**Rack supply for electrostatic wafer chucks**

**Who and why**
- Makers of etch and deposition tools hold each wafer on a bipolar electrostatic chuck.
- They need a high-voltage supply that clamps the wafer, releases it cleanly and tells the tool's controller what the wafer is doing.

**Business**
- 500 units a year.
- Factory cost under €1,200; dedicated tooling under €8,000 in all.

**Function**
- Two outputs, each from −2 to +2 kV, for chucks of up to 15 nF.
- Each passes smoothly through zero, so that a decaying alternating voltage can release the wafer.
- Reports wafer absent, resting or clamped.
- Takes at most 2 A from the tool's 24 V DC supply.
- On/off, status and settings at the front. The fuse is changed without opening the unit.

**Fit**
- 19-inch rack to EIA-310, one unit (44.45 mm) high; fixing holes 465.1 × 31.75 mm apart; rack opening 450 mm. Rack rails carry the weight.
- At most 550 mm deep over all projections, without plugs.
- At most 4 kg, for one technician at head height.
- Rear connections: DA-15 male control port, DE-9 female serial port, USB-B, 17W2 chuck socket, locking 5.5 × 2.1 mm DC plug, M4 earth.
- Some buyers add a network socket later (opening 16 × 14 mm). It stays closed until then.
- Plugs are pushed home with up to 50 N; the chuck cable and earth lead may be pulled with 100 N.

**Environment**
- Clean air, 0 to 40 °C, running continuously, with other units directly above and below.
- No fan and no vents.

**Safety**
- High voltage stops when the cover is lifted, the chuck cable is unplugged or the tool opens its interlock contact.
- Everything inside is under 60 V within 5 s of that.
- The cover needs a tool.

## Design

**Two kilovolts in one rack unit**

The rack fixes the outside, so I start with height. A 1.5 mm floor and a 1.5 mm cover in a 43.7 mm case leave 40.7 mm inside. Each output needs its own amplifier, and my first question is whether the two can be stacked. From the screw heads under its board to the top of its transformer, an amplifier takes 2.4 + 1.6 + 19.5 = 23.5 mm. Two make 47 mm, which does not fit even without an air gap. They lie side by side: two boards of 176 × 252 mm, 34 mm apart and 18 mm from the side walls. The controller lies behind them, so that its sockets reach straight through the rear wall without cables. The display stands behind the front wall. This single layer sets the body at 425 × 455 mm.

I want at least 6 mm of air between high voltage and the earthed case. The lowest live parts are the transistor screws, whose heads hang 2.4 mm under the board. On 12 mm standoffs they are 8.1 mm above the floor; on 10 mm ones they would be 6.1 mm, with nothing left for a sagging board. So the amplifiers get 12 mm and the low-voltage boards 10 mm. A 0.5 mm polycarbonate sheet covers the floor under each amplifier.

**Through zero and back**

Fixed-polarity converters with reversing relays would be simple, but a relay cannot carry a decaying wave smoothly through zero. I use two stacks of transistors in series between a positive and a negative rail, with the output between them. The rails are ±2.35 kV, 350 V above the output. With the output at −2 kV, the upper stack sees 4.35 kV. Two 2,500 V transistors would each carry 2.18 kV; three carry 1.45 kV. I take three, so there are twelve in the unit.

Their tabs are live. Bolting them to the floor would cool them well, but it needs twelve insulated joints good for 2.35 kV. Instead each transistor sits on its own small finned sink on the board. The sinks are live too, and end 11.6 mm below the cover.

Each amplifier makes its rails from 24 V with a 50 kHz push-pull transformer. Twelve turns on a 7 × 7 mm core leg give 24 / (4 × 50,000 × 12 × 49·10⁻⁶) = 0.20 T, which suits ferrite. Winding straight to 2.35 kV takes 1,175 turns; in 0.2 mm wire that is 37 mm² of copper for a bobbin section of 38 mm², and round wire cannot pack so tightly. With 360 turns I get 720 V, and diode ladders multiply it by four. That is 2.88 kV before losses, and the regulator trims it to 2.35 kV.

For the wafer, I couple a 20 kHz signal onto one output and pick it off the other. Its level follows the chuck's capacitance, with no extra lead to the chamber.

**A closed box from sheet**

The tooling allowance rules out press tools or a die casting for a case this large. Pan and cover are laser-cut and bent on a press brake, all at one inside radius of 1.5 mm. Their volume is about 715 cm³: 1.9 kg in aluminium. Steel only 1 mm thick would weigh 3.7 kg, and with about 1.1 kg of other parts it breaks the 4 kg limit. I choose 5052-H32 aluminium. The pan is conversion-coated so that it still conducts to earth; the cover is powder-coated.

The pan is one piece: floor, four walls, and lips at front and rear that take six of the twelve cover screws. The floor's standoffs are blind and their heads stand only 0.1 mm proud, so the underside slides on the rack rails.

Ears folded out of the side walls would save a piece, but leave seams in the face. A separate front panel is better, and it has to be thicker than the case. I size for a 100 N cable pull. The earth stud is 152.5 mm off centre, so the nearer ear takes 83 N. Over 33.6 mm to the outermost studs, through a section weakened by two 4 mm holes, that gives 52 MPa at 3 mm thickness. At 1.5 mm it would be 208 MPa, beyond this alloy's yield. Ten flush studs hold the panel, four of them in tabs folded in from the side walls. A stuck-on polycarbonate overlay hides the studs and holds the screen's clear pane.

The network opening is already cut round by a 0.15 mm hairline, but for one 5 mm neck. A screwdriver in a small slot breaks it out. Until then a 0.5 mm polycarbonate film, stuck on outside, closes hairline and slot. A screwed blanking plate would add threads and screws to every unit for the sake of a few.

**Cutting the power**

One relay feeds both converters. Its coil current runs in series through the tool's contact, two microswitches under the cover, a loop in the chuck plug and a transistor driven by the processor, so any one of them drops it. The microswitches sit on opposite side walls, because a cover tilted about one side would keep a single switch there pressed. So would a cover slid back: two M4 studs, pressed into the cover before it is coated, hang just inside the rear lip and stop it after 0.5 mm. The output stages stay on the 24 V supply, so they can pull the outputs down after the converters stop.

**Bought parts and pieces made to order**

Sockets, fuse holder, switches, transistors, ferrite cores, bobbins and all fasteners are catalogue parts. The heat sinks, 6,000 a year, are sawn from one extrusion, whose die is cheap. Overlay, insulating sheets and the film for the network opening are cut on steel-rule dies. Boards and windings are made to order.

**Building it**

Press the standoffs, nuts and tie mounts into the pan. Bolt on the finished panel, snap in the rocker, and fit the two cover switches. The display board goes in while the pan is still empty, because its screws are driven from inside. Then come the earth stud, DC jack, fuse holder and chuck socket. The controller is lowered in and slid back through the rear wall, and the film is stuck over the network opening. The input board, insulating sheets and finished amplifiers drop in from above. Harnesses are plugged and tied, and the cover closes the case. Transistors and transformers are soldered after the amplifier boards are lacquered, so those joints are brushed over by hand: slow, but it keeps lacquer off the seats.

**Against the brief**

- Rack fit: met in width and slots. The height is 43.8 mm over the standoff heads, 0.65 mm under the unit's 44.45 mm; the loaded floor's sag between the rails could use that up, and must be worked out before release. The width is 434.4 mm over the side screws, which leaves 7.8 mm a side in the opening. Slots are at 465.1 × 31.75 mm.
- Depth: met, 484 mm from fuse cap to rocker, against 550 mm.
- Mass: met, 3.0 kg with bare boards, which leaves 1 kg for their small components.
- Supply: met by calculation; the 40 W peak at 24 V is 1.7 A of the 2 A allowed.
- Outputs and release: to be tested. At the 6 mA limit, 15 nF between the outputs charges to the full 4 kV in 10 ms.
- Wafer detection: to be tested. I estimate 1.6 V at 2 nF but only 3 V at 20 nF, so large chucks are read coarsely. Whether absent, resting and clamped can be told apart at 15 nF has to be calculated first. The current monitor's 13 µA steps are too coarse to show a sound chuck's leakage.
- Front controls, outside fuse, rear connections: met, with rocker, screen, lamps and keys in front, and the fuse's screw cap and all six connections at the rear.
- Network opening: met. The hairline and the 6 × 1.5 mm screwdriver slot alone would leave it partly open, so a stuck-on film of 24 × 20 mm covers both until the socket is fitted.
- Plug and cable forces: to be tested. If one controller standoff took a 50 N push at the control port's axis alone, it would see about 130 MPa at the end of its bore. The chuck socket's two posts share 100 N.
- Heat without fan or vents: to be tested. With the large faces blocked, 0.077 m² remains; 12 W at 8 W/m²K is a 20 K rise, so the case reaches 60 °C. The parts inside run hotter, and I have yet to check them against their ratings. A lasting short on an output adds to this; after 0.1 s, ten times the charging time above, the amplifier cuts its current back from 6 to 2 mA.
- Interlock: the loop runs through the tool's contact and the chuck plug, which must bridge two contacts; that it stops the high voltage is to be tested. The cover holds both its switches 1.3 mm past their switching point. Tilted about either side, it frees the switch on the other. To slide back, its rear must first rise 10.5 mm, until the stop studs clear the lip; at the rollers that is 10.5 × 355 / 436 = 8.5 mm, well past 1.3 mm. Raised by its front edge, it reaches the switching point at 1.3 × 455 / 99.5 = 6 mm, with the amplifier boards still 64 mm behind the panel. The release itself is to be tested. A cover lifted and laid back out of place can press both switches again, so the screws, unplugging first and a minute's wait remain the main protection. That stays open, as does a welded relay contact, which would keep the converters fed: the circuit needs a trip that latches until it is reset, and a second relay in series.
- Under 60 V in 5 s: to be tested; I estimate 2.4 s at worst, when the 24 V supply itself is lost.
- Cover needs a tool: met, twelve screws.
- Cost and tooling: not costed; quotes have to be set against €1,200 and €8,000. Laser-cut sheet, catalogue parts, rule dies and one small extrusion serve them.

Without rack rails, I estimate that the rear would sag 0.8 mm on the ears alone, so the rails are a condition of use.

design.py (build123d, millimetres) builds the pieces and their assembly, and ends with product, the parts list, where each made piece names the folder of its shop programs. Its other words: bodies: what moves as one, the first standing still; joins: how the copies of a body hold; joints: a tree, each at 0 in the pose drawn; after: joints that move first; holds_by: the pair that keeps a setting, or hand, or load; stops: copies that meet at the end of a range; cables: drawn only; order: each copy with the way it comes from, and how far; show: about six seconds of the product at work; comes_out: pulls right out; along: threaded on before the wire is fixed; yearly: how many are made in a year; spec: the ratings, loads, sizes and flows of such a product; harnesses: wires and cables with their ends, holds and runs, cut to length. Part 1 of 2:

FILE: design.py
"""Sizes are given for the upright case: x across, y from the rear wall, z from the underside."""
from build123d import *


# Case
WIDTH, DEPTH, HEIGHT = 425, 455, 43.7
SHEET, BEND_R = 1.5, 1.5
EDGE_BREAK = 0.2  # brushed onto the cut edges that a hand meets
OUTER_R = BEND_R + SHEET
END_H = HEIGHT - SHEET
SIDE_H, LIP = 40.5, 16
REAR_W, FRONT_W = WIDTH - 2 * SHEET - 0.8, 373
RELIEF_W, RELIEF_L = 2, 4
TAB_W = (WIDTH - FRONT_W) / 2 - RELIEF_W  # the side walls fold in behind the panel
SKIRT, SKIRT_HOLE, COVER_W, COVER_L = 18, 4, WIDTH + 2 * SHEET + 0.6, DEPTH - 0.5
LIP_SCREWS_X, LIP_SCREW_IN = (-150, 0, 150), 10
SIDE_SCREWS_Y, SIDE_SCREW_Z = (30, DEPTH / 2, DEPTH - 30), 32.5
CLINCH_HOLE, M3_CLEAR, M4_CLEAR, WASHER = 4.2, 3.2, 4.5, 0.5
SINK_HOLE, SINK_D = 4.2, 6.3  # takes an ISO 7046 M3 head flush, and leaves a land in the sheet

# Front panel: EIA-310 19-inch rack, 1U; places as seen from the front, about its middle
PANEL_W, PANEL_T = 482.6, 3
RACK_PITCH, RACK_SLOT = (465.1, 31.75), (10.3, 6.8)
OVERLAY_W, OVERLAY_H, FILM = 406, 42, 0.5
STUD_D, STUD_ROWS = 4, (-10, 12)
WALL_STUDS = [(-118, 0), (118, 0)] + [(x, y) for x in (-178, 178) for y in STUD_ROWS]
TAB_STUDS = [(x, y) for x in (-199, 199) for y in STUD_ROWS]
STUDS = WALL_STUDS + TAB_STUDS
ROCKER_AT, ROCKER_HOLE = (-148, 0), (19.8, 13)  # the cut-out for a 3 mm panel
SCREEN_AT, SCREEN_VIEW, PANE = (-44, 0), (66, 20), (72, 26)
KEYS, KEY_D = [(x, -4) for x in (20, 42, 64)], 9
LAMPS, LAMP_D = [(x, 8) for x, _ in KEYS], 3
KEY_TRAVEL, ROCKER_SWING = 0.3, 20

# Boards: outlines as (x0, y0, x1, y1)
PCB, BOARD_HOLE = 1.6, M3_CLEAR
LOW_Z, HIGH_Z, DISPLAY_POST = 10, 12, 10  # stock standoff lengths, sheet included
AMP_OUTLINE = (0, 0, 176, 252)
AMP_ORIGINS = [(-193, 139), (17, 139)]
AMP_HOLES = [(5, 5), (171, 5), (114, 133), (5, 247), (171, 247)]
CONTROL_OUTLINE = (-77, 2.5, 193, 107)
CONTROL_HOLES = [(188, 102), (69, 102), (-72, 102), (82, 32), (188, 20), (-72, 20)]
INPUT_OUTLINE = (-193, 58, -129.5, 103)
INPUT_HOLES = [(-188, 80.5), (-134.5, 80.5)]
DISPLAY_OUTLINE = (-105, -14.5, 105, 14.5)
DISPLAY_HOLES = [(x, y) for x in (-100, 0, 100) for y in (-10, 10)]
HIGH_POSTS = [(x + u, y + v) for x, y in AMP_ORIGINS for u, v in AMP_HOLES]
LOW_POSTS = CONTROL_HOLES + INPUT_HOLES

# Floor fittings
TIES, TIE_L, TIE_W, TIE_H = [(0, 264.5, 90), (94, 127, 0), (0, 127, 0), (-116.5, 114, 90), (-150, 124, 0)], 9, 5, 6
FLOOR_SCREW_AT = (5, 421.5)
CLIP_BORE, CLIP_WALL, CLIP_REACH = 4.8, 1.2, 9

# Rear wall: places as (x, z)
CONTROL_TOP, PORT_AXIS, USB_AXIS, RESET_AXIS = LOW_Z + PCB, 6.25, 5.5, 2.5
IO_AT, SERIAL_AT = (0, CONTROL_TOP + PORT_AXIS), (58, CONTROL_TOP + PORT_AXIS)
USB_AT, RESET_AT = (100, CONTROL_TOP + USB_AXIS), (117.5, CONTROL_TOP + RESET_AXIS)
IO_WINDOW, SERIAL_WINDOW, USB_WINDOW, RESET_HOLE = (40.2, 11.4), (32.2, 11.4), (12.8, 12.6), 4
KNOCKOUT_AT, KNOCKOUT = (135.5, 18.5), (16, 14)  # for an optional RJ45 socket
KNOCKOUT_FILM = (24, 20)
HAIRLINE, KNOCKOUT_NECK, PRY_SLOT = 0.15, 5, (6, 1.5)  # a screwdriver at one side levers it outward until the neck opposite breaks
EARTH_AT, JACK_AT, FUSE_AT = (-152.5, 10), (-173, 15), (-195.5, 15)
HV_AT, POLE_PITCH = (-110, 23), 27.6  # D-sub 17W2
JACK_D, JACK_FLAT, HOLDER_D, HOLDER_FLAT, HOLDER_HEAD, CAP_D, CAP_L, CAP_THREAD = 8, 7, 12, 11, 9, 17, 11, 9
JACK_BACK, HOLDER_BACK, HV_BACK, LUG_L = 14, 25, 12, 5  # lengths to the tips of the solder lugs
SLEEVE_D, SLEEVE_BORE, SLEEVE_BACK = 5.5, 3.4, 20  # the poles' PTFE sleeves reach on over the leads' insulation
# D-sub shells A, B and E to IEC 60807-3: width of the socket's nose, post spacing
SHELL_A, SHELL_B, SHELL_E, NOSE_H, NOSE_L = (24.66, 33.32), (38.38, 47.04), (16.33, 25), 7.9, 6
FLANGE_H, FLANGE_T, PIN_PITCH, ROW_PITCH = 12.5, 0.8, 2.74, 2.84
POST_THREAD, POST_PITCH, POST_HOLE = 2.85, 0.635, 3.05  # 4-40 UNC
USB_W, USB_H, USB_L = 12, 11, 16
FLANGE_Y = SHEET + 0.3  # the board's D connectors stand clear of the bent wall
D_SUB_Y, USB_Y = FLANGE_Y + 9.5, 10.3  # board locks
RESET_Y, RESET_PINS = SHEET + 2, [(-2.25, 1), (2.25, 1), (-3, 3.4), (3, 3.4)]  # its face; contacts and frame legs behind it
EARTH_L, EARTH_OUT = 30, 19.5

# Cover switches: a V3 microswitch on each side wall, places about its middle
SWITCH_Y, SWITCH_Z, SWITCH_BODY = (115, 80), 28, (27.8, 15.9, 10.3)
SWITCH_HOLES, SWITCH_STUD_D, SWITCH_TABS = [(-11.1, 5.15), (11.1, -5.15)], 3, (-5, 2)
LEVER_PIVOT, ROLLER_D = (-7, 6.5), 4.8
ROLLER_AT = (19.5, END_H - SWITCH_Z - ROLLER_D / 2)  # the cover holds it 1.3 past the switching point
COVER_STOPS = [(x, LIP + 0.5 + STUD_D / 2) for x in (-50, 50)]  # studs in the cover, which meet the rear lip if it is slid back

# Amplifier
STAGE_PITCH = 37
SOURCE_STACK = [(21, 122 + k * STAGE_PITCH, 180) for k in range(3)]
SINK_STACK = [(87, 222 - k * STAGE_PITCH, 0) for k in range(3)]
STAGES = SOURCE_STACK + SINK_STACK
COOLER_W, COOLER_H, COOLER_BASE, COOLER_SPAN, FIN, FIN_GAP = 31, 17, 2.5, (-11, 9), 1.4, 4
TO247_T, LEG_HOLE = 5, 1.6
LEGS = [(-5.45, -25), (-2.9, -25), (5.45, -18)]  # TO-247HV: gate, source, and the drain bent down short of them
OUTPUT_AT, OUTPUT_PINS = (150, 23), [(0, -2.5), (0, 2.5)]
TRANSFORMER_AT, COIL_Z = (54, 44), 10.5
BOBBIN_PINS, PIN_HOLE = [(-10, -12.5), (0, -12.5), (10, -12.5), (-10, 12.5), (10, 12.5)], 1.1
CORE_W, CORE_LEG, CORE_WINDOW = 30, 7, 20  # E30/15/7
FORMER, BUILD, PRIMARY_SPAN, SECONDARY_SPAN = 9, 2.5, (-8.5, -2), (0, 8.5)

REAR = Plane.XZ
FRONT = Plane((0, DEPTH, HEIGHT / 2), x_dir=(-1, 0, 0), z_dir=(0, 1, 0))
SWITCH_SEATS = [Plane((s * (WIDTH / 2 - SHEET), y, SWITCH_Z), x_dir=(0, -s, 0), z_dir=(-s, 0, 0)) for s, y in zip((1, -1), SWITCH_Y)]
ON_FLOOR, HANGING = (Align.CENTER, Align.CENTER, Align.MIN), (Align.CENTER, Align.CENTER, Align.MAX)
LIP_SCREWS = [(x, y) for y in (LIP_SCREW_IN, DEPTH - LIP_SCREW_IN) for x in LIP_SCREWS_X]


def side_screws(width):
    """Screw places on both sides of a body of this width, pointing outward."""
    return [Location((s * width / 2, y, SIDE_SCREW_Z), (0, s * 90, 0)) for s in (-1, 1) for y in SIDE_SCREWS_Y]


# ---------------------------------------------------------------- case

def channel(width, height):
    """Section of a sheet bent to a U, standing on the origin."""
    with BuildSketch() as section:
        Rectangle(width, height, align=(Align.CENTER, Align.MIN))
        fillet(section.vertices().group_by(Axis.Y)[0], OUTER_R)
        with Locations((0, SHEET)):
            RectangleRounded(width - 2 * SHEET, 2 * height, BEND_R, align=(Align.CENTER, Align.MIN), mode=Mode.SUBTRACT)
    return section.sketch


def cut_edges(sheet):
    """Both edges of the narrow cut faces round a bent sheet."""
    rim = sheet.faces().filter_by(lambda face: face.area < SHEET * face.outer_wire().length / 2)
    return rim.edges().filter_by(lambda edge: edge.length > SHEET + EDGE_BREAK)


def floor_openings():
    with BuildSketch() as holes:
        with Locations(*HIGH_POSTS, *LOW_POSTS):
            Circle(CLINCH_HOLE / 2)
        with Locations(*[Location((x, y), turn) for x, y, turn in TIES]):
            RectangleRounded(TIE_L, TIE_W, 0.8)
        with Locations(FLOOR_SCREW_AT):
            Circle(SINK_HOLE / 2)
        with Locations((0, DEPTH)), GridLocations(FRONT_W + RELIEF_W, 0, 2, 1):
            SlotOverall(2 * RELIEF_L, RELIEF_W, rotation=90)
    return holes.sketch


def rear_openings():
    with BuildSketch() as holes:
        for at, size, radius in ((IO_AT, IO_WINDOW, 1.3), (SERIAL_AT, SERIAL_WINDOW, 1.3), (USB_AT, USB_WINDOW, 0.8)):
            with Locations(at):
                RectangleRounded(*size, radius)
        for at, d in ((RESET_AT, RESET_HOLE), (EARTH_AT, M4_CLEAR)):
            with Locations(at):
                Circle(d / 2)
        with Locations((KNOCKOUT_AT[0] + (KNOCKOUT[0] + HAIRLINE - PRY_SLOT[1]) / 2, KNOCKOUT_AT[1])):
            Rectangle(*PRY_SLOT, rotation=90)
        with Locations(HV_AT):  # rear-mounting cut-out for shell B
            add(d_outline(SHELL_B, 1.5))
            with GridLocations(SHELL_B[1], 0, 2, 1):
                Circle(POST_HOLE / 2)
        for at, d, flats in ((JACK_AT, JACK_D, JACK_FLAT), (FUSE_AT, HOLDER_D, HOLDER_FLAT)):
            with Locations(at):
                add(double_d(d + 0.2, flats + 0.2))
    return holes.sketch


def double_d(d, flats):
    with BuildSketch() as shape:
        Circle(d / 2)
        Rectangle(flats, d, mode=Mode.INTERSECT)
    return shape.sketch


def knockout_cuts():
    with BuildSketch() as cut, Locations(KNOCKOUT_AT):
        Rectangle(*[side + HAIRLINE for side in KNOCKOUT])
        Rectangle(*[side - HAIRLINE for side in KNOCKOUT], mode=Mode.SUBTRACT)
        Rectangle(KNOCKOUT[0], KNOCKOUT_NECK, align=(Align.MAX, Align.CENTER), mode=Mode.SUBTRACT)
    return cut.sketch


def control_openings(room, screen=SCREEN_VIEW):
    """Openings for the switch, keys, lamps and screen"""
    with BuildSketch() as holes:
        with Locations(ROCKER_AT):
            RectangleRounded(ROCKER_HOLE[0] + room, ROCKER_HOLE[1] + room, 0.5)
        with Locations(*KEYS):
            Circle(KEY_D / 2 + (1 if room else 0.6))
        with Locations(*LAMPS):
            Circle(LAMP_D / 2 + 0.8)
        with Locations(SCREEN_AT):
            RectangleRounded(*screen, 1.5)
    return holes.sketch


def front_openings():
    with BuildSketch() as holes:
        add(control_openings(4))
        with Locations(*WALL_STUDS):
            Circle(M4_CLEAR / 2)
        with Locations(*DISPLAY_HOLES):
            Circle(CLINCH_HOLE / 2)
    return holes.sketch


def make_pan():
    with BuildPart() as pan:
        with BuildSketch(REAR):
            add(channel(WIDTH, SIDE_H))
        extrude(amount=-DEPTH)
        for y, inward, width in ((0, 1, REAR_W), (DEPTH, -1, FRONT_W)):  # end walls with their lips
            with Locations((0, y)):
                Box(width, 2 * OUTER_R, OUTER_R, align=ON_FLOOR, mode=Mode.SUBTRACT)
            with BuildSketch(Plane((0, y, END_H / 2), x_dir=(0, 0, 1), z_dir=(-inward, 0, 0))):
                add(channel(END_H, LIP))
                with Locations((0, OUTER_R)):
                    Rectangle(END_H, LIP, align=(Align.MAX, Align.MIN), mode=Mode.SUBTRACT)
            extrude(amount=width / 2, both=True)
        with GridLocations(WIDTH, 0, 2, 1):  # corner reliefs
            Box(2 * RELIEF_L, 2 * RELIEF_L, 2 * RELIEF_L, mode=Mode.SUBTRACT)
            with Locations((0, DEPTH)):
                Box(2 * RELIEF_L, 2 * RELIEF_L, SIDE_H, align=ON_FLOOR, mode=Mode.SUBTRACT)
        with Locations((0, DEPTH - OUTER_R / 2)), GridLocations(WIDTH - RELIEF_L, 0, 2, 1):  # the floor runs on flat under the tabs, beyond a slit
            Box(RELIEF_L, OUTER_R, SHEET, align=ON_FLOOR)
        with BuildSketch(Plane.XY.offset(RELIEF_L)), Locations((0, DEPTH)):  # side-wall tabs
            add(channel(WIDTH, RELIEF_L), rotation=180)
            Rectangle(WIDTH - 2 * TAB_W, 2 * RELIEF_L, mode=Mode.SUBTRACT)
        extrude(amount=SIDE_H - RELIEF_L)
        rim = cut_edges(pan)  # broken along the lips and sides, at the rear, and in the floor's corners
        corners = rim.filter_by(lambda e: e.center().Z < RELIEF_L + EDGE_BREAK and abs(e.center().X) > WIDTH / 2 - TAB_W)
        chamfer([e for e in rim if e.length > WIDTH / 2 or e.center().Y < EDGE_BREAK or e in corners], EDGE_BREAK)
        for plane, openings in ((Plane.XY.offset(SHEET), floor_openings()), (REAR, rear_openings()), (REAR, knockout_cuts()), (FRONT, front_openings())):
            with BuildSketch(plane):
                add(openings)
            extrude(amount=-SHEET, mode=Mode.SUBTRACT)
        outside = pan.edges().group_by(Axis.Y)[0].filter_by_position(Axis.Z, RELIEF_L, SIDE_SCREW_Z)
        chamfer(outside.filter_by_position(Axis.X, FUSE_AT[0] - HOLDER_D, RESET_AT[0] + RESET_HOLE), EDGE_BREAK)  # rear openings; the knockout stays flush
        with Locations(FRONT), Locations(*TAB_STUDS):
            Hole(M4_CLEAR / 2, SHEET)
        with Locations(*SWITCH_SEATS), Locations(*SWITCH_HOLES):
            Hole(SWITCH_STUD_D / 2, SHEET)
        with Locations(*[(x, y, END_H) for x, y in LIP_SCREWS], *side_screws(WIDTH)):
            Hole(CLINCH_HOLE / 2, SHEET)
        with Locations(Location(FLOOR_SCREW_AT, (180, 0, 0))):
            CounterSinkHole(SINK_HOLE / 2, SINK_D / 2, SHEET, 90)
    return pan.part


def make_cover():
    with BuildPart() as cover:
        with BuildSketch(REAR), Locations((0, HEIGHT)):
            add(channel(COVER_W, SKIRT), rotation=180)
        extrude(amount=-COVER_L)
        chamfer(cut_edges(cover), EDGE_BREAK)
        with Locations(*[(x, y, HEIGHT) for x, y in LIP_SCREWS]):
            CounterSinkHole(SINK_HOLE / 2, SINK_D / 2, SHEET, 90)
        with Locations(*[(x, y, HEIGHT) for x, y in COVER_STOPS]):
            Hole(STUD_D / 2, SHEET)
        with Locations(*side_screws(COVER_W)):
            Hole(SKIRT_HOLE / 2, SHEET)
    return cover.part


def make_front_panel(stud_hole=STUD_D):
    with BuildPart() as panel:
        with BuildSketch():
            RectangleRounded(PANEL_W, HEIGHT, 1.5)
            with GridLocations(*RACK_PITCH, 2, 2):
                SlotOverall(*RACK_SLOT, mode=Mode.SUBTRACT)
            add(control_openings(0, [side + 0.4 for side in PANE]), mode=Mode.SUBTRACT)
            with Locations(*STUDS):
                Circle(stud_hole / 2, mode=Mode.SUBTRACT)
        extrude(amount=PANEL_T)
        edges = panel.faces().filter_by(Plane.XY).edges()
        chamfer(edges.filter_by(lambda e: abs((e @ 0).X) > WIDTH / 2), EDGE_BREAK)  # outline and rack slots
    return panel.part


def make_overlay():
    with BuildPart() as overlay:
        with BuildSketch():
            RectangleRounded(OVERLAY_W, OVERLAY_H, 2)
            add(control_openings(2.6), mode=Mode.SUBTRACT)
        extrude(amount=FILM)
    return overlay.part


def make_pane():
    """Lies in the panel's opening, between the front wall and the overlay."""
    with BuildPart() as pane:
        with BuildSketch():
            RectangleRounded(*PANE, 1.5)
        extrude(amount=PANEL_T)
    return pane.part


def make_knockout_film():
    """Closes the knockout's hairline and slot until a socket is fitted."""
    with BuildPart() as film:
        with BuildSketch():
            RectangleRounded(*KNOCKOUT_FILM, 2)
        extrude(amount=FILM)
    return film.part


# ---------------------------------------------------------------- boards and what is made for them

def plate(outline, holes, thickness=PCB, hole_d=BOARD_HOLE, margin=0):
    x0, y0, x1, y1 = outline
    with BuildPart() as board:
        with BuildSketch():
            with Locations(((x0 + x1) / 2, (y0 + y1) / 2)):
                RectangleRounded(x1 - x0 + 2 * margin, y1 - y0 + 2 * margin, 2)
            with Locations(*holes):
                Circle(hole_d / 2, mode=Mode.SUBTRACT)
        extrude(amount=thickness)
    return board.part


def make_amplifier_board():
    with BuildPart() as board:
        add(plate(AMP_OUTLINE, AMP_HOLES))
        with Locations(*[Location((x, y), turn) for x, y, turn in STAGES]):
            Hole(M3_CLEAR / 2)
            with Locations(*LEGS):
                Hole(LEG_HOLE / 2)
        for at, pins in ((TRANSFORMER_AT, BOBBIN_PINS), (OUTPUT_AT, OUTPUT_PINS)):
            with Locations(at), Locations(*pins):
                Hole(PIN_HOLE / 2)
    return board.part


def make_controller_board():
    with BuildPart() as board:
        add(plate(CONTROL_OUTLINE, CONTROL_HOLES))
        for at, y, apart, d in ((IO_AT, D_SUB_Y, SHELL_A[1], M3_CLEAR), (SERIAL_AT, D_SUB_Y, SHELL_E[1], M3_CLEAR), (USB_AT, USB_Y, USB_W, 2.3)):
            with Locations((at[0], y)), GridLocations(apart, 0, 2, 1):
                Hole(d / 2)
        with Locations((RESET_AT[0], RESET_Y)), Locations(*RESET_PINS):
            Hole(PIN_HOLE / 2)
    return board.part


def make_input_board():
    return plate(INPUT_OUTLINE, INPUT_HOLES)


def make_display_board():
    return plate(DISPLAY_OUTLINE, DISPLAY_HOLES)


def make_insulating_sheet():
    return plate(AMP_OUTLINE, AMP_HOLES, FILM, hole_d=5, margin=3)


def make_heat_sink():
    with BuildPart() as sink:
        with BuildSketch(Plane.XZ.offset(-COOLER_SPAN[1])) as section:
            Rectangle(COOLER_W, COOLER_BASE, align=(Align.CENTER, Align.MIN))
            for apart in (COOLER_W - FIN, COOLER_W - 3 * FIN - 2 * FIN_GAP):
                with GridLocations(apart, 0, 2, 1):
                    Rectangle(FIN, COOLER_H, align=(Align.CENTER, Align.MIN))
            fillet(section.vertices(), 0.5)
        extrude(amount=COOLER_SPAN[1] - COOLER_SPAN[0])
        Hole(M3_CLEAR / 2)
    return sink.part


def winding(span):
    with BuildPart() as coil:
        with BuildSketch(Plane.XZ.offset(-span[1])):
            RectangleRounded(FORMER + 2 * BUILD, FORMER + 2 * BUILD, 1 + BUILD)
            RectangleRounded(FORMER, FORMER, 1, mode=Mode.SUBTRACT)
        extrude(amount=span[1] - span[0])
    return coil.part


def make_primary_winding():
    return winding(PRIMARY_SPAN)


def make_secondary_winding():
    return winding(SECONDARY_SPAN)


# ---------------------------------------------------------------- bought electrical parts

def make_bobbin():
    with BuildPart() as bobbin:
        with BuildSketch(Plane.XZ):
            RectangleRounded(FORMER, FORMER, 1)
        extrude(amount=SECONDARY_SPAN[1], both=True)
        for y0, y1 in ((PRIMARY_SPAN[0] - 1, PRIMARY_SPAN[0]), (PRIMARY_SPAN[1], SECONDARY_SPAN[0]), (SECONDARY_SPAN[1], SECONDARY_SPAN[1] + 1)):
            with Locations((0, (y0 + y1) / 2)):
                Box(18, y1 - y0, 18)
        with Locations((0, 0, -COIL_Z)), GridLocations(0, 23, 1, 2):  # pin rails
            Box(26, 6, 6.8, align=ON_FLOOR)
        with Locations((0, 0, -COIL_Z)), Locations(*BOBBIN_PINS):
            Cylinder(0.5, PCB + 1.4, align=HANGING)
        Box(CORE_LEG + 0.1, CORE_W, CORE_LEG + 0.1, mode=Mode.SUBTRACT)
    return bobbin.part


def make_core_half():
    with BuildPart() as core:
        with BuildSketch():
            Rectangle(CORE_W, CORE_W / 2, align=(Align.CENTER, Align.MIN))
            Rectangle(CORE_WINDOW, CORE_WINDOW, mode=Mode.SUBTRACT)
            Rectangle(CORE_LEG, CORE_W / 2, align=(Align.CENTER, Align.MIN))
        extrude(amount=CORE_LEG / 2, both=True)
    return core.part


def make_transistor():
    """TO-247HV about its hole, the legs bent down to the board."""
    with BuildPart() as fet:
        with Locations((0, -4.3)):
            Box(15.9, 21, TO247_T, align=ON_FLOOR)
        Hole(1.8)
        for x, y in LEGS:
            with Locations((x, y, 3)):
                Box(1.2, -y, 0.6, align=(Align.CENTER, Align.MIN, Align.MAX))
                Cylinder(LEG_HOLE / 2 - 0.05, 4 + COOLER_BASE + PCB, align=HANGING)
    return fet.part


def make_output_tab():
    with BuildPart() as tab:  # IEC 61210 blade 4.8 x 0.8
        Box(0.8, 7, 8, align=ON_FLOOR)
        with Locations((0, -7, 5.6)):
            Box(0.8, 7, 4.8)
        chamfer(tab.edges().filter_by(Axis.X).group_by(Axis.Y)[0], 0.8)
        with Locations(*OUTPUT_PINS):
            Box(0.8, 0.7, PCB + 1, align=HANGING)
    return tab.part


def d_outline(shell, grow=0):
    with BuildSketch() as outline:
        Trapezoid(shell[0] + 0.9 + 2.4 * grow, NOSE_H + 2 * grow, 80, rotation=180)
        fillet(outline.vertices(), 2.4 + grow)
    return outline.sketch


def d_contacts(count):
    rows = ((count // 2 + 1, ROW_PITCH / 2), (count // 2, -ROW_PITCH / 2))
    return [((k - (n - 1) / 2) * PIN_PITCH, y) for n, y in rows for k in range(n)]


def d_shell(shell, grow):
    """Steel shell of a D connector, the face of its flange at z = 0."""
    with BuildPart() as steel:
        with BuildSketch():
            RectangleRounded(shell[1] + 5.8, FLANGE_H, 1)
            with GridLocations(shell[1], 0, 2, 1):
                Circle(POST_HOLE / 2, mode=Mode.SUBTRACT)
        extrude(amount=-FLANGE_T)
        extrude(d_outline(shell, grow), amount=NOSE_L)
        root = steel.faces().filter_by(Plane.XY).sort_by(Axis.Z)[1].inner_wires().sort_by(SortBy.LENGTH)[-1]
        fillet(root.edges(), 0.7)
        extrude(d_outline(shell, grow - 0.5), amount=NOSE_L, both=True, mode=Mode.SUBTRACT)
    return steel.part


def d_body(shell, grow, nose, count):
    """Insulator of a right-angle D connector, which stands on the board."""
    with BuildPart() as body:
        with BuildSketch(Plane.XY.offset(-FLANGE_T)):
            Rectangle(shell[1] + 5.8, 2 * PORT_AXIS)
            with GridLocations(shell[1], 0, 2, 1):
                Circle(POST_THREAD / 2, mode=Mode.SUBTRACT)
        extrude(amount=-12)
        with BuildSketch(Plane.XY.offset(-FLANGE_T)):
            add(d_outline(shell, grow - 0.5))
        extrude(amount=FLANGE_T + nose)
        with Locations((0, 0, nose)), Locations(*d_contacts(count)):
            CounterSinkHole(0.5, 0.9, 5)
    return body.part


def make_control_shell():
    return d_shell(SHELL_A, 0.75)


def make_control_insulator():
    return d_body(SHELL_A, 0.75, 0.3, 15)


def make_control_pin():
    with BuildPart() as pin:
        Cylinder(0.5, 10)
        fillet(pin.edges().sort_by(Axis.Z)[-1], 0.4)
    return pin.part


def make_serial_shell():
    return d_shell(SHELL_E, 0)


def make_serial_insulator():
    return d_body(SHELL_E, 0, NOSE_L + 0.2, 9)


def make_hv_socket():
    with BuildPart() as socket:
        add(d_shell(SHELL_B, 0))
        with BuildSketch(Plane.XY.offset(-FLANGE_T)):  # rear shell, and a riveted nut at each end
            add(d_outline(SHELL_B, 1.4))
            add(d_outline(SHELL_B, 0.9), mode=Mode.SUBTRACT)
            with GridLocations(SHELL_B[1], 0, 2, 1):
                Circle(2.4)
                Circle(POST_THREAD / 2, mode=Mode.SUBTRACT)
        extrude(amount=-4)
    return socket.part


def make_hv_insulator():
    """Holds a sleeved pole at each end; only the three middle signal contacts are fitted: loop, return, loop."""
    with BuildPart() as body:
        for grow, length in ((-0.5, FLANGE_T + NOSE_L), (0.9, -4)):
            with BuildSketch(Plane.XY.offset(-FLANGE_T)):
                add(d_outline(SHELL_B, grow))
            extrude(amount=length)
        with GridLocations(POLE_PITCH, 0, 2, 1):
            Cylinder(SLEEVE_D / 2, SLEEVE_BACK, align=HANGING)
            Cylinder(1.8, NOSE_L, align=ON_FLOOR, mode=Mode.SUBTRACT)
            with Locations((0, 0, -HV_BACK)):
                Cylinder(SLEEVE_BORE / 2, SLEEVE_BACK, align=HANGING, mode=Mode.SUBTRACT)
        with Locations((0, -ROW_PITCH / 2)), GridLocations(PIN_PITCH, 0, 3, 1):
            Cylinder(0.8, HV_BACK, align=HANGING)
        with Locations((0, 0, NOSE_L)), Locations(*d_contacts(15)):
            Hole(0.5, 5)
    return body.part


def usb_mouth():
    """USB 2.0 type B."""
    with BuildSketch() as mouth:
        Rectangle(8.45, 7.78)
        chamfer(mouth.vertices().group_by(Axis.Y)[-1], 1.6)
    return mouth.sketch


def make_usb_shell():
    with BuildPart() as shell:
        Box(USB_W, USB_H, USB_L, align=HANGING)
        fillet(shell.edges().filter_by(Axis.Z), 0.5)
        with Locations((0, 0, -0.4)):
            Box(USB_W - 0.8, USB_H - 0.8, USB_L, align=HANGING, mode=Mode.SUBTRACT)
        with BuildSketch():
            offset(usb_mouth(), 0.25, kind=Kind.INTERSECTION)
            with GridLocations(USB_W - 2, 4, 2, 2):  # gaps beside the folded tabs
                Rectangle(2, 0.4)
            with Locations((0, USB_H / 2 - 1)), GridLocations(2, 0, 2, 1):
                Rectangle(0.4, 2)
        extrude(amount=-0.4, mode=Mode.SUBTRACT)
    return shell.part


def make_usb_insulator():
    with BuildPart() as body:
        Box(USB_W - 0.8, USB_H - 0.8, USB_L - 0.4, align=HANGING)
        with BuildSketch():
            add(usb_mouth())
            Rectangle(5.6, 3.2, mode=Mode.SUBTRACT)
        extrude(amount=-8.5, mode=Mode.SUBTRACT)
    return body.part


def tact_switch(width, height, stem_d):
    """Body of a push switch, its face at z = 0."""
    with BuildPart() as body:
        Box(width, height, 4, align=HANGING)
        Hole(stem_d / 2 + 0.05, 2 + KEY_TRAVEL)
    return body.part


def make_reset_switch():
    with BuildPart() as switch:
        add(tact_switch(7, 2 * RESET_AXIS, 3))
        with Locations(Plane.XZ.offset(RESET_AXIS)), Locations(*[(x, -y) for x, y in RESET_PINS]):
            Cylinder(0.4, PCB + 1, align=ON_FLOOR)
    return switch.part


def make_reset_button():
    with BuildPart() as button:
        Cylinder(1.5, 4)
    return button.part


def make_key_switch():
    return tact_switch(12, 12, 4)


def make_key():
    with BuildPart() as key:
        Cylinder(2, 4)
        with Locations((0, 0, 1)):
            Cylinder(KEY_D / 2, 10, align=ON_FLOOR)
        fillet(key.edges().sort_by(Axis.Z)[-1], 0.6)
    return key.part


def make_lamp():
    with BuildPart() as lamp:
        Cylinder(2, DISPLAY_POST, align=ON_FLOOR)
        Cylinder(LAMP_D / 2, DISPLAY_POST + 4.3, align=ON_FLOOR)
        fillet(lamp.edges().sort_by(Axis.Z)[-1], 1.4)
    return lamp.part


def make_screen():
    with BuildPart() as screen:
        Box(74, 25, 6.3, align=ON_FLOOR)
    return screen.part


def make_power_switch():
    with BuildPart() as body:
        Box(21, 15, 2, align=ON_FLOOR)
        with BuildSketch():
            RectangleRounded(ROCKER_HOLE[0] - 0.2, ROCKER_HOLE[1] - 0.2, 0.5)
        extrude(amount=-11)
        with BuildSketch(Plane.XZ), Locations((0, -PANEL_T - 1.5)):  # barbs
            Trapezoid(ROCKER_HOLE[0] + 0.8, 3, 78, rotation=180)
        extrude(amount=3, both=True)
        with Locations((0, 0, -11)), GridLocations(7, 0, 2, 1):  # 4.8 mm tabs
            Box(0.8, 4.8, 7, align=HANGING)
        with Locations((0, 0, -4)):
            Box(17, 10.2, 6, align=ON_FLOOR, mode=Mode.SUBTRACT)
        Cylinder(1.05, 12, rotation=(90, 0, 0), mode=Mode.SUBTRACT)
    return body.part


def make_rocker():
    with BuildPart() as rocker:
        with BuildSketch(Plane.XZ):
            Polygon((-7.5, -1.5), (7.5, -1.5), (7.5, 4.5), (0, 3.2), (-7.5, 4.5), align=None)
        extrude(amount=5, both=True)
        Cylinder(1, 11.8, rotation=(90, 0, 0))
    return rocker.part


def make_cover_switch():
    with BuildPart() as body:
        Box(*SWITCH_BODY)
        fillet(body.edges().filter_by(Axis.Z), 2.5)
        with Locations(*SWITCH_HOLES):
            Hole(M3_CLEAR / 2)
        with Locations(*[(SWITCH_BODY[0] / 2 + 5, y) for y in SWITCH_TABS]):  # 4.8 mm tabs
            Box(10, 0.5, 4.8)
        with Locations(LEVER_PIVOT):
            Cylinder(0.65, 8, mode=Mode.SUBTRACT)
            with Locations((-1.5, -1.5)):
                Box(SWITCH_BODY[0], 5, 5, align=(Align.MIN, Align.MIN, Align.CENTER), mode=Mode.SUBTRACT)
    return body.part


def make_switch_lever():
    with BuildPart() as lever:
        with BuildSketch():
            SlotCenterPoint((Vector(LEVER_PIVOT) + Vector(ROLLER_AT)) / 2, ROLLER_AT, 0.6)
            with Locations(ROLLER_AT):
                Circle(ROLLER_D / 2)
        extrude(amount=2.3, both=True)
        with Locations(LEVER_PIVOT):
            Cylinder(0.6, 7.8)
    return lever.part


def make_dc_jack():
    """Takes a locking 5.5 x 2.1 barrel plug; its shoulder is at z = 0."""
    with BuildPart() as jack:
        Cylinder(JACK_D / 2, 9, align=ON_FLOOR)
        chamfer(jack.edges().sort_by(Axis.Z)[-1], 0.4)
        extrude(double_d(JACK_D, JACK_FLAT), amount=9, mode=Mode.INTERSECT)  # flats against turning
        Cylinder(5.5, JACK_BACK - LUG_L, align=HANGING)
        with BuildSketch(Plane.XY.offset(9)):
            Circle(2.85)
            Circle(1, mode=Mode.SUBTRACT)
        extrude(amount=-10, mode=Mode.SUBTRACT)
        with Locations((0, 0, LUG_L - JACK_BACK)), GridLocations(6, 0, 2, 1):  # solder lugs
            Box(0.5, 2.5, LUG_L, align=HANGING)
    return jack.part


def make_fuse_holder():
    with BuildPart() as holder:
        Cylinder(9, HOLDER_HEAD, align=ON_FLOOR)
        chamfer(holder.edges().sort_by(Axis.Z)[-1], 0.6)
        extrude(double_d(HOLDER_D, HOLDER_FLAT), amount=-10)
        Cylinder(5, HOLDER_BACK - LUG_L, align=HANGING)
        with Locations((0, 0, LUG_L - HOLDER_BACK)), GridLocations(7, 0, 2, 1):  # solder lugs
            Box(0.5, 2.8, LUG_L, align=HANGING)
        with Locations((0, 0, HOLDER_HEAD)):
            CounterBoreHole(2.7, CAP_THREAD / 2, 7, 22)
    return holder.part


def make_fuse_cap():
    with BuildPart() as cap:
        Cone(CAP_D / 2, CAP_D / 2 - 0.4, CAP_L, align=ON_FLOOR)
        fillet(cap.edges().filter_by(GeomType.CIRCLE), 0.7)
        with BuildSketch(Plane.XY.offset(3)), PolarLocations(CAP_D / 2 + 1, 8):  # flutes
            Circle(2.3)
        extrude(amount=CAP_L, mode=Mode.SUBTRACT)
        Cylinder(CAP_THREAD / 2, 6, align=HANGING)
        with Locations((0, 0, -2)):
            Cylinder(2.6, 4, align=HANGING, mode=Mode.SUBTRACT)
    return cap.part


def make_fuse():
    with BuildPart() as fuse:  # IEC 60127, 5 x 20
        Cylinder(2.6, 20, align=HANGING)
    return fuse.part


# ---------------------------------------------------------------- bought fasteners

def hexagon(flats):
    with BuildSketch() as shape:
        RegularPolygon(flats / 2, 6, major_radius=False)
    return shape.sketch


def make_standoff(length):
    with BuildPart() as standoff:
        Cylinder(CLINCH_HOLE / 2, length, align=ON_FLOOR)
        extrude(hexagon(4.8), amount=-0.1)  # only the face of the head, which is sunk in the sheet
        with Locations((0, 0, length)):
            Hole(1.5, 6.5)
    return standoff.part


def make_bush(*steps):
    """M3 press-in hardware from (diameter, z from, z to)."""
    with BuildPart() as bush:
        for d, z0, z1 in steps:
            with Locations((0, 0, z0)):
                Cylinder(d / 2, z1 - z0, align=ON_FLOOR)
        Hole(1.5)
    return bush.part


def make_stud(d, length):
    with BuildPart() as stud:
        Cylinder(d / 2, length, align=ON_FLOOR)
    return stud.part


def make_tie_mount():
    with BuildPart() as mount:
        with BuildSketch():
            RectangleRounded(TIE_L, TIE_W, 0.8)
        extrude(amount=TIE_H)
        with Locations((0, 0, SHEET)):  # shoulder that swages the sheet
            Box(TIE_L + 0.8, TIE_W + 0.8, 0.8, align=ON_FLOOR)
        with Locations((0, 0, TIE_H - 2.5)):  # eye
            Box(5.5, TIE_W, 2, mode=Mode.SUBTRACT)
    return mount.part


def make_cable_clip():
    with BuildPart() as clip:
        with BuildSketch(Plane.YZ):
            with Locations((-CLIP_REACH, 0)):
                Rectangle(CLIP_REACH + 5, 2 * CLIP_WALL, align=Align.MIN)
            with Locations((-CLIP_REACH, CLIP_BORE / 2 + CLIP_WALL)):
                Circle(CLIP_BORE / 2 + CLIP_WALL)
                Circle(CLIP_BORE / 2, mode=Mode.SUBTRACT)
        extrude(amount=5, both=True)
        Hole(M3_CLEAR / 2)
    return clip.part


def make_screw(length, sunk=False, washer=False):
    """M3 with a cross recess."""
    with BuildPart() as screw:
        if sunk:
            Cone(1.5, SINK_D / 2, SINK_D / 2 - 1.5, align=HANGING)
            Cylinder(2.75, length, mode=Mode.INTERSECT)
        else:
            Cylinder(2.8, 2.4, align=ON_FLOOR)
            fillet(screw.edges().sort_by(Axis.Z)[-1], 1.2)
        if washer:
            Cylinder(3, WASHER, align=HANGING)
        Cylinder(1.5, length, align=HANGING)
        for plane in (Plane.XZ, Plane.YZ):
            with BuildSketch(plane), Locations((0, 0 if sunk else 2.4)):
                Polygon((-1.5, 0), (-0.4, -1.7), (0.4, -1.7), (1.5, 0), align=None)
            extrude(amount=0.35, both=True, mode=Mode.SUBTRACT)
    return screw.part


def make_nut(d, flats, height, collar=0):
    with BuildPart() as nut:
        Cylinder(0.58 * flats, height, align=ON_FLOOR)
        chamfer(nut.edges().filter_by(GeomType.CIRCLE), 0.07 * flats)
        extrude(hexagon(flats), amount=height, mode=Mode.INTERSECT)
        if collar:  # holds the nylon insert
            with Locations((0, 0, height)):
                Cone(0.47 * flats, 0.4 * flats, collar, align=ON_FLOOR)
        Hole(d / 2)
    return nut.part


def make_washer(bore, outside, thickness=WASHER):
    with BuildPart() as washer:  # pressed flat, without wave or teeth
        Cylinder(outside / 2, thickness, align=ON_FLOOR)
        Hole(bore / 2)
    return washer.part


def make_earth_stud():
    with BuildPart() as stud:
        Cylinder(2, EARTH_L, align=HANGING)
        chamfer(stud.edges().sort_by(Axis.Z)[0], 0.45)
    return stud.part


def make_jack_post(height):
    with BuildPart() as post:
        add(make_nut(POST_THREAD, 4.8, height))
        Cylinder(POST_THREAD / 2, 1, align=ON_FLOOR)
        Cylinder(POST_THREAD / 2, 6, align=HANGING)
    return post.part



POSE = Location((0, 0, HEIGHT), (0, 180, 0))
OVER = Rot(180, 0, 0)
NUT_M4, WASHER_M4, RING = 3.2, 0.8, 0.8
LUG_Y = SHEET + WASHER + NUT_M4  # the inner earth lug lies on the nut that clamps the stud, under a nut of its own


def floor(x, y, z=0, turn=0):
    return POSE * Location((x, y, z), turn)


def rear(at, out=0):
    return POSE * REAR.location * Pos(*at, out)


def front(at=(0, 0), out=0):
    return POSE * FRONT.location * Pos(*at, out)


def on_switch(at=(0, 0), out=SWITCH_BODY[2] / 2, side=0):
    return POSE * SWITCH_SEATS[side].location * Pos(*at, out)


def stages(up):
    return [floor(x + u, y + v, HIGH_Z + PCB + up, turn) for x, y in AMP_ORIGINS for u, v, turn in STAGES]


def posts(at, shell, out):
    return [rear(at, out) * Pos(s * shell[1] / 2, 0) for s in (-1, 1)]


def lips(z):
    return [floor(x, y, z) for x, y in LIP_SCREWS]


def sides(width):
    return [POSE * place for place in side_screws(width)]


TRANSFORMERS = [floor(x, y, HIGH_Z + PCB + COIL_Z) * Pos(TRANSFORMER_AT) for x, y in AMP_ORIGINS]
OUTPUTS = [floor(x, y, HIGH_Z + PCB) * Pos(OUTPUT_AT) for x, y in AMP_ORIGINS]

if __name__ == "__main__":
    pan_screw = make_screw(6, washer=True)

    def copies(piece, places):
        return [place * piece for place in places]

    assembly = Compound(children=[
        POSE * make_pan(),  # Pan-1
        POSE * make_cover(),  # Cover-1
        *copies(make_stud(STUD_D, 12), [floor(x, y, HEIGHT) * OVER for x, y in COVER_STOPS]),  # Cover stop
        front() * make_front_panel(),  # Front panel-1
        front(out=PANEL_T) * make_overlay(),  # Overlay-1
        front(SCREEN_AT) * make_pane(),  # Pane-1
        rear(KNOCKOUT_AT) * make_knockout_film(),  # Knockout film-1
        *copies(make_standoff(HIGH_Z), [floor(*at, turn=30) for at in HIGH_POSTS]),  # Long standoff
        *copies(make_standoff(LOW_Z), [floor(*at, turn=30) for at in LOW_POSTS]),  # Short standoff
        *copies(make_bush((CLINCH_HOLE, 0, DISPLAY_POST)), [front(at) * OVER for at in DISPLAY_HOLES]),  # Display standoff
        *copies(make_bush((CLINCH_HOLE, -0.9, 0), (6.3, 0, 1.5)), [p * OVER for p in lips(END_H - SHEET) + sides(WIDTH - 2 * SHEET)]),  # Clinch nut
        *copies(make_screw(6, sunk=True), lips(HEIGHT)),  # Cover screw
        *copies(pan_screw, sides(COVER_W + 2 * WASHER)),  # Skirt screw
        *copies(make_tie_mount(), [floor(x, y, turn=turn) for x, y, turn in TIES]),  # Tie mount
        *copies(make_stud(STUD_D, 12), [front(at, PANEL_T) * OVER for at in STUDS]),  # Panel stud
        *copies(make_washer(4.3, 9, WASHER_M4), [front(at, -SHEET) * OVER for at in STUDS]),  # Panel washer
        *copies(make_nut(4, 7, NUT_M4, collar=1.8), [front(at, -SHEET - WASHER_M4) * OVER for at in STUDS]),  # Panel nut
        *copies(make_stud(SWITCH_STUD_D, 18), [on_switch(at, -SHEET, side) for side in (0, 1) for at in SWITCH_HOLES]),  # Switch stud
        *copies(make_cover_switch(), [on_switch(side=side) for side in (0, 1)]),  # Cover switch
        *copies(make_switch_lever(), [on_switch(side=side) for side in (0, 1)]),  # Switch lever
        *copies(make_nut(3, 5.5, 2.4, collar=1.6), [on_switch(at, SWITCH_BODY[2], side) for side in (0, 1) for at in SWITCH_HOLES]),  # Switch nut
        floor(*FLOOR_SCREW_AT) * OVER * make_screw(10, sunk=True),  # Floor screw-1
        floor(*FLOOR_SCREW_AT, SHEET) * make_cable_clip(),  # Cable clip-1
        floor(*FLOOR_SCREW_AT, SHEET + 2 * CLIP_WALL) * make_nut(3, 5.5, 2.4, collar=1.6),  # Clip nut-1

        *copies(make_insulating_sheet(), [floor(*at, SHEET) for at in AMP_ORIGINS]),  # Insulating sheet
        *copies(make_amplifier_board(), [floor(*at, HIGH_Z) for at in AMP_ORIGINS]),  # Amplifier board
        *copies(make_heat_sink(), stages(0)),  # Heat sink
        *copies(make_transistor(), stages(COOLER_BASE)),  # Transistor
        *copies(make_screw(14), [place * OVER for place in stages(-PCB)]),  # Transistor screw
        *copies(make_washer(3.2, 7), stages(COOLER_BASE + TO247_T)),  # Transistor washer
        *copies(make_nut(3, 5.5, 2.4), stages(COOLER_BASE + TO247_T + WASHER)),  # Transistor nut
        *copies(make_output_tab(), OUTPUTS),  # Output tab
        *copies(make_bobbin(), TRANSFORMERS),  # Bobbin
        *copies(make_primary_winding(), TRANSFORMERS),  # Primary winding
        *copies(make_secondary_winding(), TRANSFORMERS),  # Secondary winding
        *copies(make_core_half(), [place * Rot(0, 0, turn) for place in TRANSFORMERS for turn in (0, 180)]),  # Core half
        floor(0, 0, LOW_Z) * make_controller_board(),  # Controller board-1
        floor(0, 0, LOW_Z) * make_input_board(),  # Input board-1
        *copies(pan_screw, [floor(*at, z + PCB + WASHER) for z, row in ((HIGH_Z, HIGH_POSTS), (LOW_Z, LOW_POSTS)) for at in row]),  # Board screw

        rear(IO_AT, -FLANGE_Y) * make_control_shell(),  # Control port shell-1
        rear(IO_AT, -FLANGE_Y) * make_control_insulator(),  # Control port insulator-1
        *copies(make_control_pin(), [rear(IO_AT, 0.3 - FLANGE_Y) * Pos(at) for at in d_contacts(15)]),  # Control port pin
        rear(SERIAL_AT, -FLANGE_Y) * make_serial_shell(),  # Serial port shell-1
        rear(SERIAL_AT, -FLANGE_Y) * make_serial_insulator(),  # Serial port insulator-1
        rear(USB_AT) * make_usb_shell(),  # USB shell-1
        rear(USB_AT, -0.4) * make_usb_insulator(),  # USB insulator-1
        rear(RESET_AT, -RESET_Y) * make_reset_switch(),  # Reset switch-1
        rear(RESET_AT, -RESET_Y) * make_reset_button(),  # Reset button-1
        *copies(make_jack_post(5.8), posts(IO_AT, SHELL_A, -FLANGE_Y) + posts(SERIAL_AT, SHELL_E, -FLANGE_Y)),  # Jack post
        rear(HV_AT, -SHEET) * make_hv_socket(),  # HV socket-1
        rear(HV_AT, -SHEET) * make_hv_insulator(),  # HV insulator-1
        *copies(make_jack_post(4.8), posts(HV_AT, SHELL_B, 0)),  # Short jack post
        rear(EARTH_AT, EARTH_OUT - EARTH_L) * OVER * make_earth_stud(),  # Earth stud-1
        *copies(make_washer(4.3, 8), [rear(EARTH_AT, out) for out in (-SHEET - WASHER, 0, -LUG_Y - RING - WASHER)]),  # Earth washer
        *copies(make_nut(4, 7, NUT_M4), [rear(EARTH_AT, out) for out in (-LUG_Y, WASHER, WASHER + NUT_M4, -LUG_Y - RING - WASHER - NUT_M4)]),  # Earth nut
        rear(JACK_AT, -SHEET) * make_dc_jack(),  # DC jack-1
        rear(JACK_AT) * make_nut(JACK_D, 10, 2),  # Jack nut-1
        rear(FUSE_AT) * make_fuse_holder(),  # Fuse holder-1
        rear(FUSE_AT, -SHEET) * OVER * make_nut(HOLDER_D, 15, 3),  # Holder nut-1
        rear(FUSE_AT, HOLDER_HEAD) * make_fuse_cap(),  # Fuse cap-1
        rear(FUSE_AT, HOLDER_HEAD - 2) * make_fuse(),  # Fuse-1

        front(out=-DISPLAY_POST - PCB) * make_display_board(),  # Display board-1
        *copies(pan_screw, [front(at, -DISPLAY_POST - PCB - WASHER) * OVER for at in DISPLAY_HOLES]),  # Display screw
        front(SCREEN_AT, -DISPLAY_POST) * make_screen(),  # Screen-1
        *copies(make_key_switch(), [front(at, 4 - DISPLAY_POST) for at in KEYS]),  # Key switch
        *copies(make_key(), [front(at, 4 - DISPLAY_POST) for at in KEYS]),  # Key
        *copies(make_lamp(), [front(at, -DISPLAY_POST) for at in LAMPS]),  # Lamp
        front(ROCKER_AT, PANEL_T) * make_power_switch(),  # Power switch-1
        front(ROCKER_AT, PANEL_T) * Rot(0, -ROCKER_SWING / 2, 0) * make_rocker(),  # Rocker-1
    ])


# ---------------------------------------------------------------- product

def each(name, last, first=1):
    return [f"{name}-{k}" for k in range(first, last + 1)]


def point(x, y, z):
    return list(floor(x, y, z).position)


def inside(at, y, aside=0):
    """A point behind a fitting of the rear wall."""
    return point(at[0] + aside, y, at[1])


def thread(d, pitch, z0, z1, male=False, x=0):
    return {"male": male, "d": d, "pitch": pitch, "from": [x, 0, z0], "to": [x, 0, z1]}


def made(folder, material, finish):
    return {"folder": folder, "material": material, "finish": finish}


def bought(name, material, finish, grams, *threads):
    return {"bought": name, "material": material, "finish": finish, "grams": grams, "threads": list(threads)}


def put(names, way, travel=60):
    return {"put": names, "from": way, "travel": travel}


def tie(number, bundle):
    x, y, turn = TIES[number - 1]
    return {"tie": f"Tie mount-{number}", "at": point(x, y, TIE_H + bundle / 2), "along": AHEAD if turn else [1, 0, 0]}


def socket(board, ref, number=1):
    return {"board": f"{board} board-{number}", "ref": ref}


def lug(copy, at, y, aside=0):
    return {"on": copy, "by": "solder", "at": inside(at, y, aside), "out": AHEAD}


def signal_contact(k):
    return lug("HV insulator-1", (HV_AT[0], HV_AT[1] - ROW_PITCH / 2), SHEET + HV_BACK, k * PIN_PITCH)


def spade(copy, place):
    """A fully insulated receptacle, crimped on both conductor and insulation."""
    return {"on": copy, "by": "spade 4.8", "at": list(place.position), "out": BEHIND}


def amplifier_steps(n):
    six = (6 * n, 6 * n - 5)
    return [
        {"group": f"transformer {n}", "steps": [
            {"put": [f"Bobbin-{n}"]},
            {"put": [f"Primary winding-{n}"], "in_place": "wound"}, {"put": [f"Secondary winding-{n}"], "in_place": "wound"},
            put([f"Core half-{2 * n - 1}"], AHEAD), put([f"Core half-{2 * n}"], BEHIND)]},
        {"group": f"amplifier {n}", "steps": [
            {"put": [f"Amplifier board-{n}"]}, put([f"@transformer {n}"], OPEN_SIDE), put([f"Output tab-{n}"], OPEN_SIDE),
            put(each("Heat sink", *six), OPEN_SIDE), put(each("Transistor", *six), OPEN_SIDE),
            put(each("Transistor screw", *six), UNDERSIDE), put(each("Transistor washer", *six), OPEN_SIDE), put(each("Transistor nut", *six), OPEN_SIDE)]},
        put([f"@amplifier {n}"], OPEN_SIDE)]


def channel_harness(n, letter, *way):
    cores = [("RELAY24", "AWG22 orange", 0.75), ("GND", "AWG22 black", 0.8), ("+24V", "AWG24 red", 0.05), ("RUN", "AWG24 yellow", 0.01), ("REF", "AWG24 violet", 0.01)]
    cores += [(f"{net}_{letter}>{net}", f"AWG24 {colour}", 0.01) for net, colour in (("SET", "white"), ("VMON", "blue"), ("IMON", "brown"), ("DET", "grey"))]
    cores += [("GND", "AWG24 black", 0.01)]
    return {"name": f"Channel {letter}", "after": "Board screw-1",
            "ends": {"control": {**socket("Controller", f"J{n + 2}"), "keyed": "reaches only its own header"}, "amp": socket("Amplifier", "J1", n)},
            "runs": [{"via": ["control", *way, "amp"], "cover": "ties"}],
            "wires": [[net, f"control.{pin}", f"amp.{pin}", wire, amps] for pin, (net, wire, amps) in enumerate(cores, 1)]}


OPEN_SIDE, UNDERSIDE, AHEAD, BEHIND, ACROSS = [0, 0, -1], [0, 0, 1], [0, 1, 0], [0, -1, 0], [-1, 0, 0]
DA15, DE9 = "D-sub DA-15 male right-angle board connector", "D-sub DE-9 female right-angle board connector"
USB_B, RESET = "USB-B right-angle board socket", "low right-angle tactile switch, axis 2.5 high, 12 V 50 mA"
KEY, ROCKER = "tactile switch 12 x 12 with round cap, 12 V 50 mA", "snap-in rocker switch 21 x 15, 24 V DC 6 A"
HOLDER = "panel fuse holder 5 x 20, screw cap with fuse clip, 250 V 6.3 A"
HV_SOCKET = "D-sub 17W2 socket with 4-40 nuts and two PTFE-sleeved high-voltage contacts, 2.8 kV"
MICROSWITCH = "V3 microswitch with roller lever, normally open, gold contacts, 30 V DC 0.1 A"
HV_LEAD = {"kind": "1x0.34 silicone high-voltage lead 10 kV", "d": 3}

product = {
    "name": "Electrostatic chuck power supply",
    "yearly": 500,
    "pieces": {
        "Pan": made("pan", "aluminium 5052-H32", "brushed aluminium"),
        "Cover": made("cover", "aluminium 5052-H32", "#1c2a66 paint"),
        "Front panel": made("front_panel", "aluminium 5052-H32", "brushed aluminium"),
        "Overlay": made("overlay", "PC", "#1c2a66 plastic"),
        "Pane": made("pane", "PET", "clear"),
        "Insulating sheet": made("insulating_sheet", "PC V0", "black plastic"),
        "Knockout film": made("knockout_film", "PC V0", "black plastic"),
        "Amplifier board": made("amplifier_board", "FR4", "green plastic"),  # the joints made after lacquering are brushed over
        "Controller board": made("controller_board", "FR4", "green plastic"),
        "Input board": made("input_board", "FR4", "green plastic"),
        "Display board": made("display_board", "FR4", "green plastic"),
        "Heat sink": made("heat_sink", "aluminium 6063-T6", "black anodised aluminium"),
        "Primary winding": made("primary_winding", "copper winding", "copper"),
        "Secondary winding": made("secondary_winding", "copper winding", "copper"),
        "Bobbin": bought("two-section coil former with pins for E30/15/7", "PBT-GF30 V0", "black plastic", 4),
        "Core half": bought("ferrite core half E30/15/7, ungapped", "ferrite MnZn", "dark grey plastic", 11),
        "Transistor": bought("N-channel MOSFET 2500 V 0.5 A, TO-247HV", "epoxy moulding compound", "black plastic", 6),
        "Output tab": bought("right-angle quick-connect board tab 4.8 x 0.8", "brass C260", "tin", 0.6),
        "Control port shell": bought(DA15, "steel DC01", "nickel", 4),
        "Control port insulator": bought(DA15, "PBT-GF30 V0", "black plastic", 7, *[thread(POST_THREAD, POST_PITCH, -FLANGE_T, -8, x=s * SHELL_A[1] / 2) for s in (-1, 1)]),
        "Control port pin": bought(DA15, "brass C260", "gold", 0.06),
        "Serial port shell": bought(DE9, "steel DC01", "nickel", 3),
        "Serial port insulator": bought(DE9, "PBT-GF30 V0", "black plastic", 6, *[thread(POST_THREAD, POST_PITCH, -FLANGE_T, -8, x=s * SHELL_E[1] / 2) for s in (-1, 1)]),
        "USB shell": bought(USB_B, "brass C260", "nickel", 2),
        "USB insulator": bought(USB_B, "PBT-GF30 V0", "black plastic", 2),
        "Reset switch": bought(RESET, "PA6", "black plastic", 0.4),
        "Reset button": bought(RESET, "PA6", "black plastic", 0.1),
        "HV socket": bought(HV_SOCKET, "steel DC01", "nickel", 8, *[thread(POST_THREAD, POST_PITCH, -FLANGE_T, -FLANGE_T - 4, x=s * SHELL_B[1] / 2) for s in (-1, 1)]),
        "HV insulator": bought(HV_SOCKET, "PBT-GF30 V0", "black plastic", 8),
        "DC jack": bought("locking DC panel jack 5.5 x 2.1, 24 V 5 A", "brass C360", "nickel", 6, thread(JACK_D, 0.75, 0, 9, True)),
        "Jack nut": bought("panel nut M8 x 0.75", "brass C360", "nickel", 0.6, thread(JACK_D, 0.75, 0, 2)),
        "Fuse holder": bought(HOLDER, "bakelite", "black plastic", 7, thread(HOLDER_D, 1, 0, -10, True), thread(CAP_THREAD, 1, HOLDER_HEAD, 2)),
        "Fuse cap": bought(HOLDER, "bakelite", "black plastic", 3, thread(CAP_THREAD, 1, 0, -6, True)),
        "Holder nut": bought("panel nut M12 x 1", "PA6", "black plastic", 1, thread(HOLDER_D, 1, 0, 3)),
        "Fuse": bought("fuse 5 x 20, T 2.5 A 250 V", "glass", "clear", 1),
        "Screen": bought("backlit character LCD 2 x 16, I2C, 5 V 0.2 W", "glass", "#9db58a plastic", 18),
        "Key switch": bought(KEY, "PA6", "black plastic", 1),
        "Key": bought(KEY, "ABS", "light grey plastic", 0.6),
        "Lamp": bought("green LED lamp 3 mm on a spacer, 2 V 10 mA", "cast epoxy", "green plastic", 0.3),
        "Power switch": bought(ROCKER, "PA6", "black plastic", 4),
        "Rocker": bought(ROCKER, "PA6", "black plastic", 1),
        "Cover switch": bought(MICROSWITCH, "PBT-GF30 V0", "black plastic", 6),
        "Switch lever": bought(MICROSWITCH, "stainless steel 304", "stainless steel", 1),
        "Long standoff": bought("blind self-clinching standoff M3 x 12", "stainless steel 303", "stainless steel", 0.9, thread(3, 0.5, HIGH_Z, HIGH_Z - 6.5)),
        "Short standoff": bought("blind self-clinching standoff M3 x 10", "stainless steel 303", "stainless steel", 0.7, thread(3, 0.5, LOW_Z, LOW_Z - 6.5)),
        "Tie mount": bought("self-clinching cable tie mount 9 x 5", "sintered steel", "steel", 1.5),
        "Cable clip": bought("nylon P-clip 4.8", "PA6", "white plastic", 0.6),
        "Cover screw": bought("countersunk screw ISO 7046 M3 x 6 with locking patch", "stainless steel 304", "stainless steel", 0.4, thread(3, 0.5, -1.7, -6, True)),
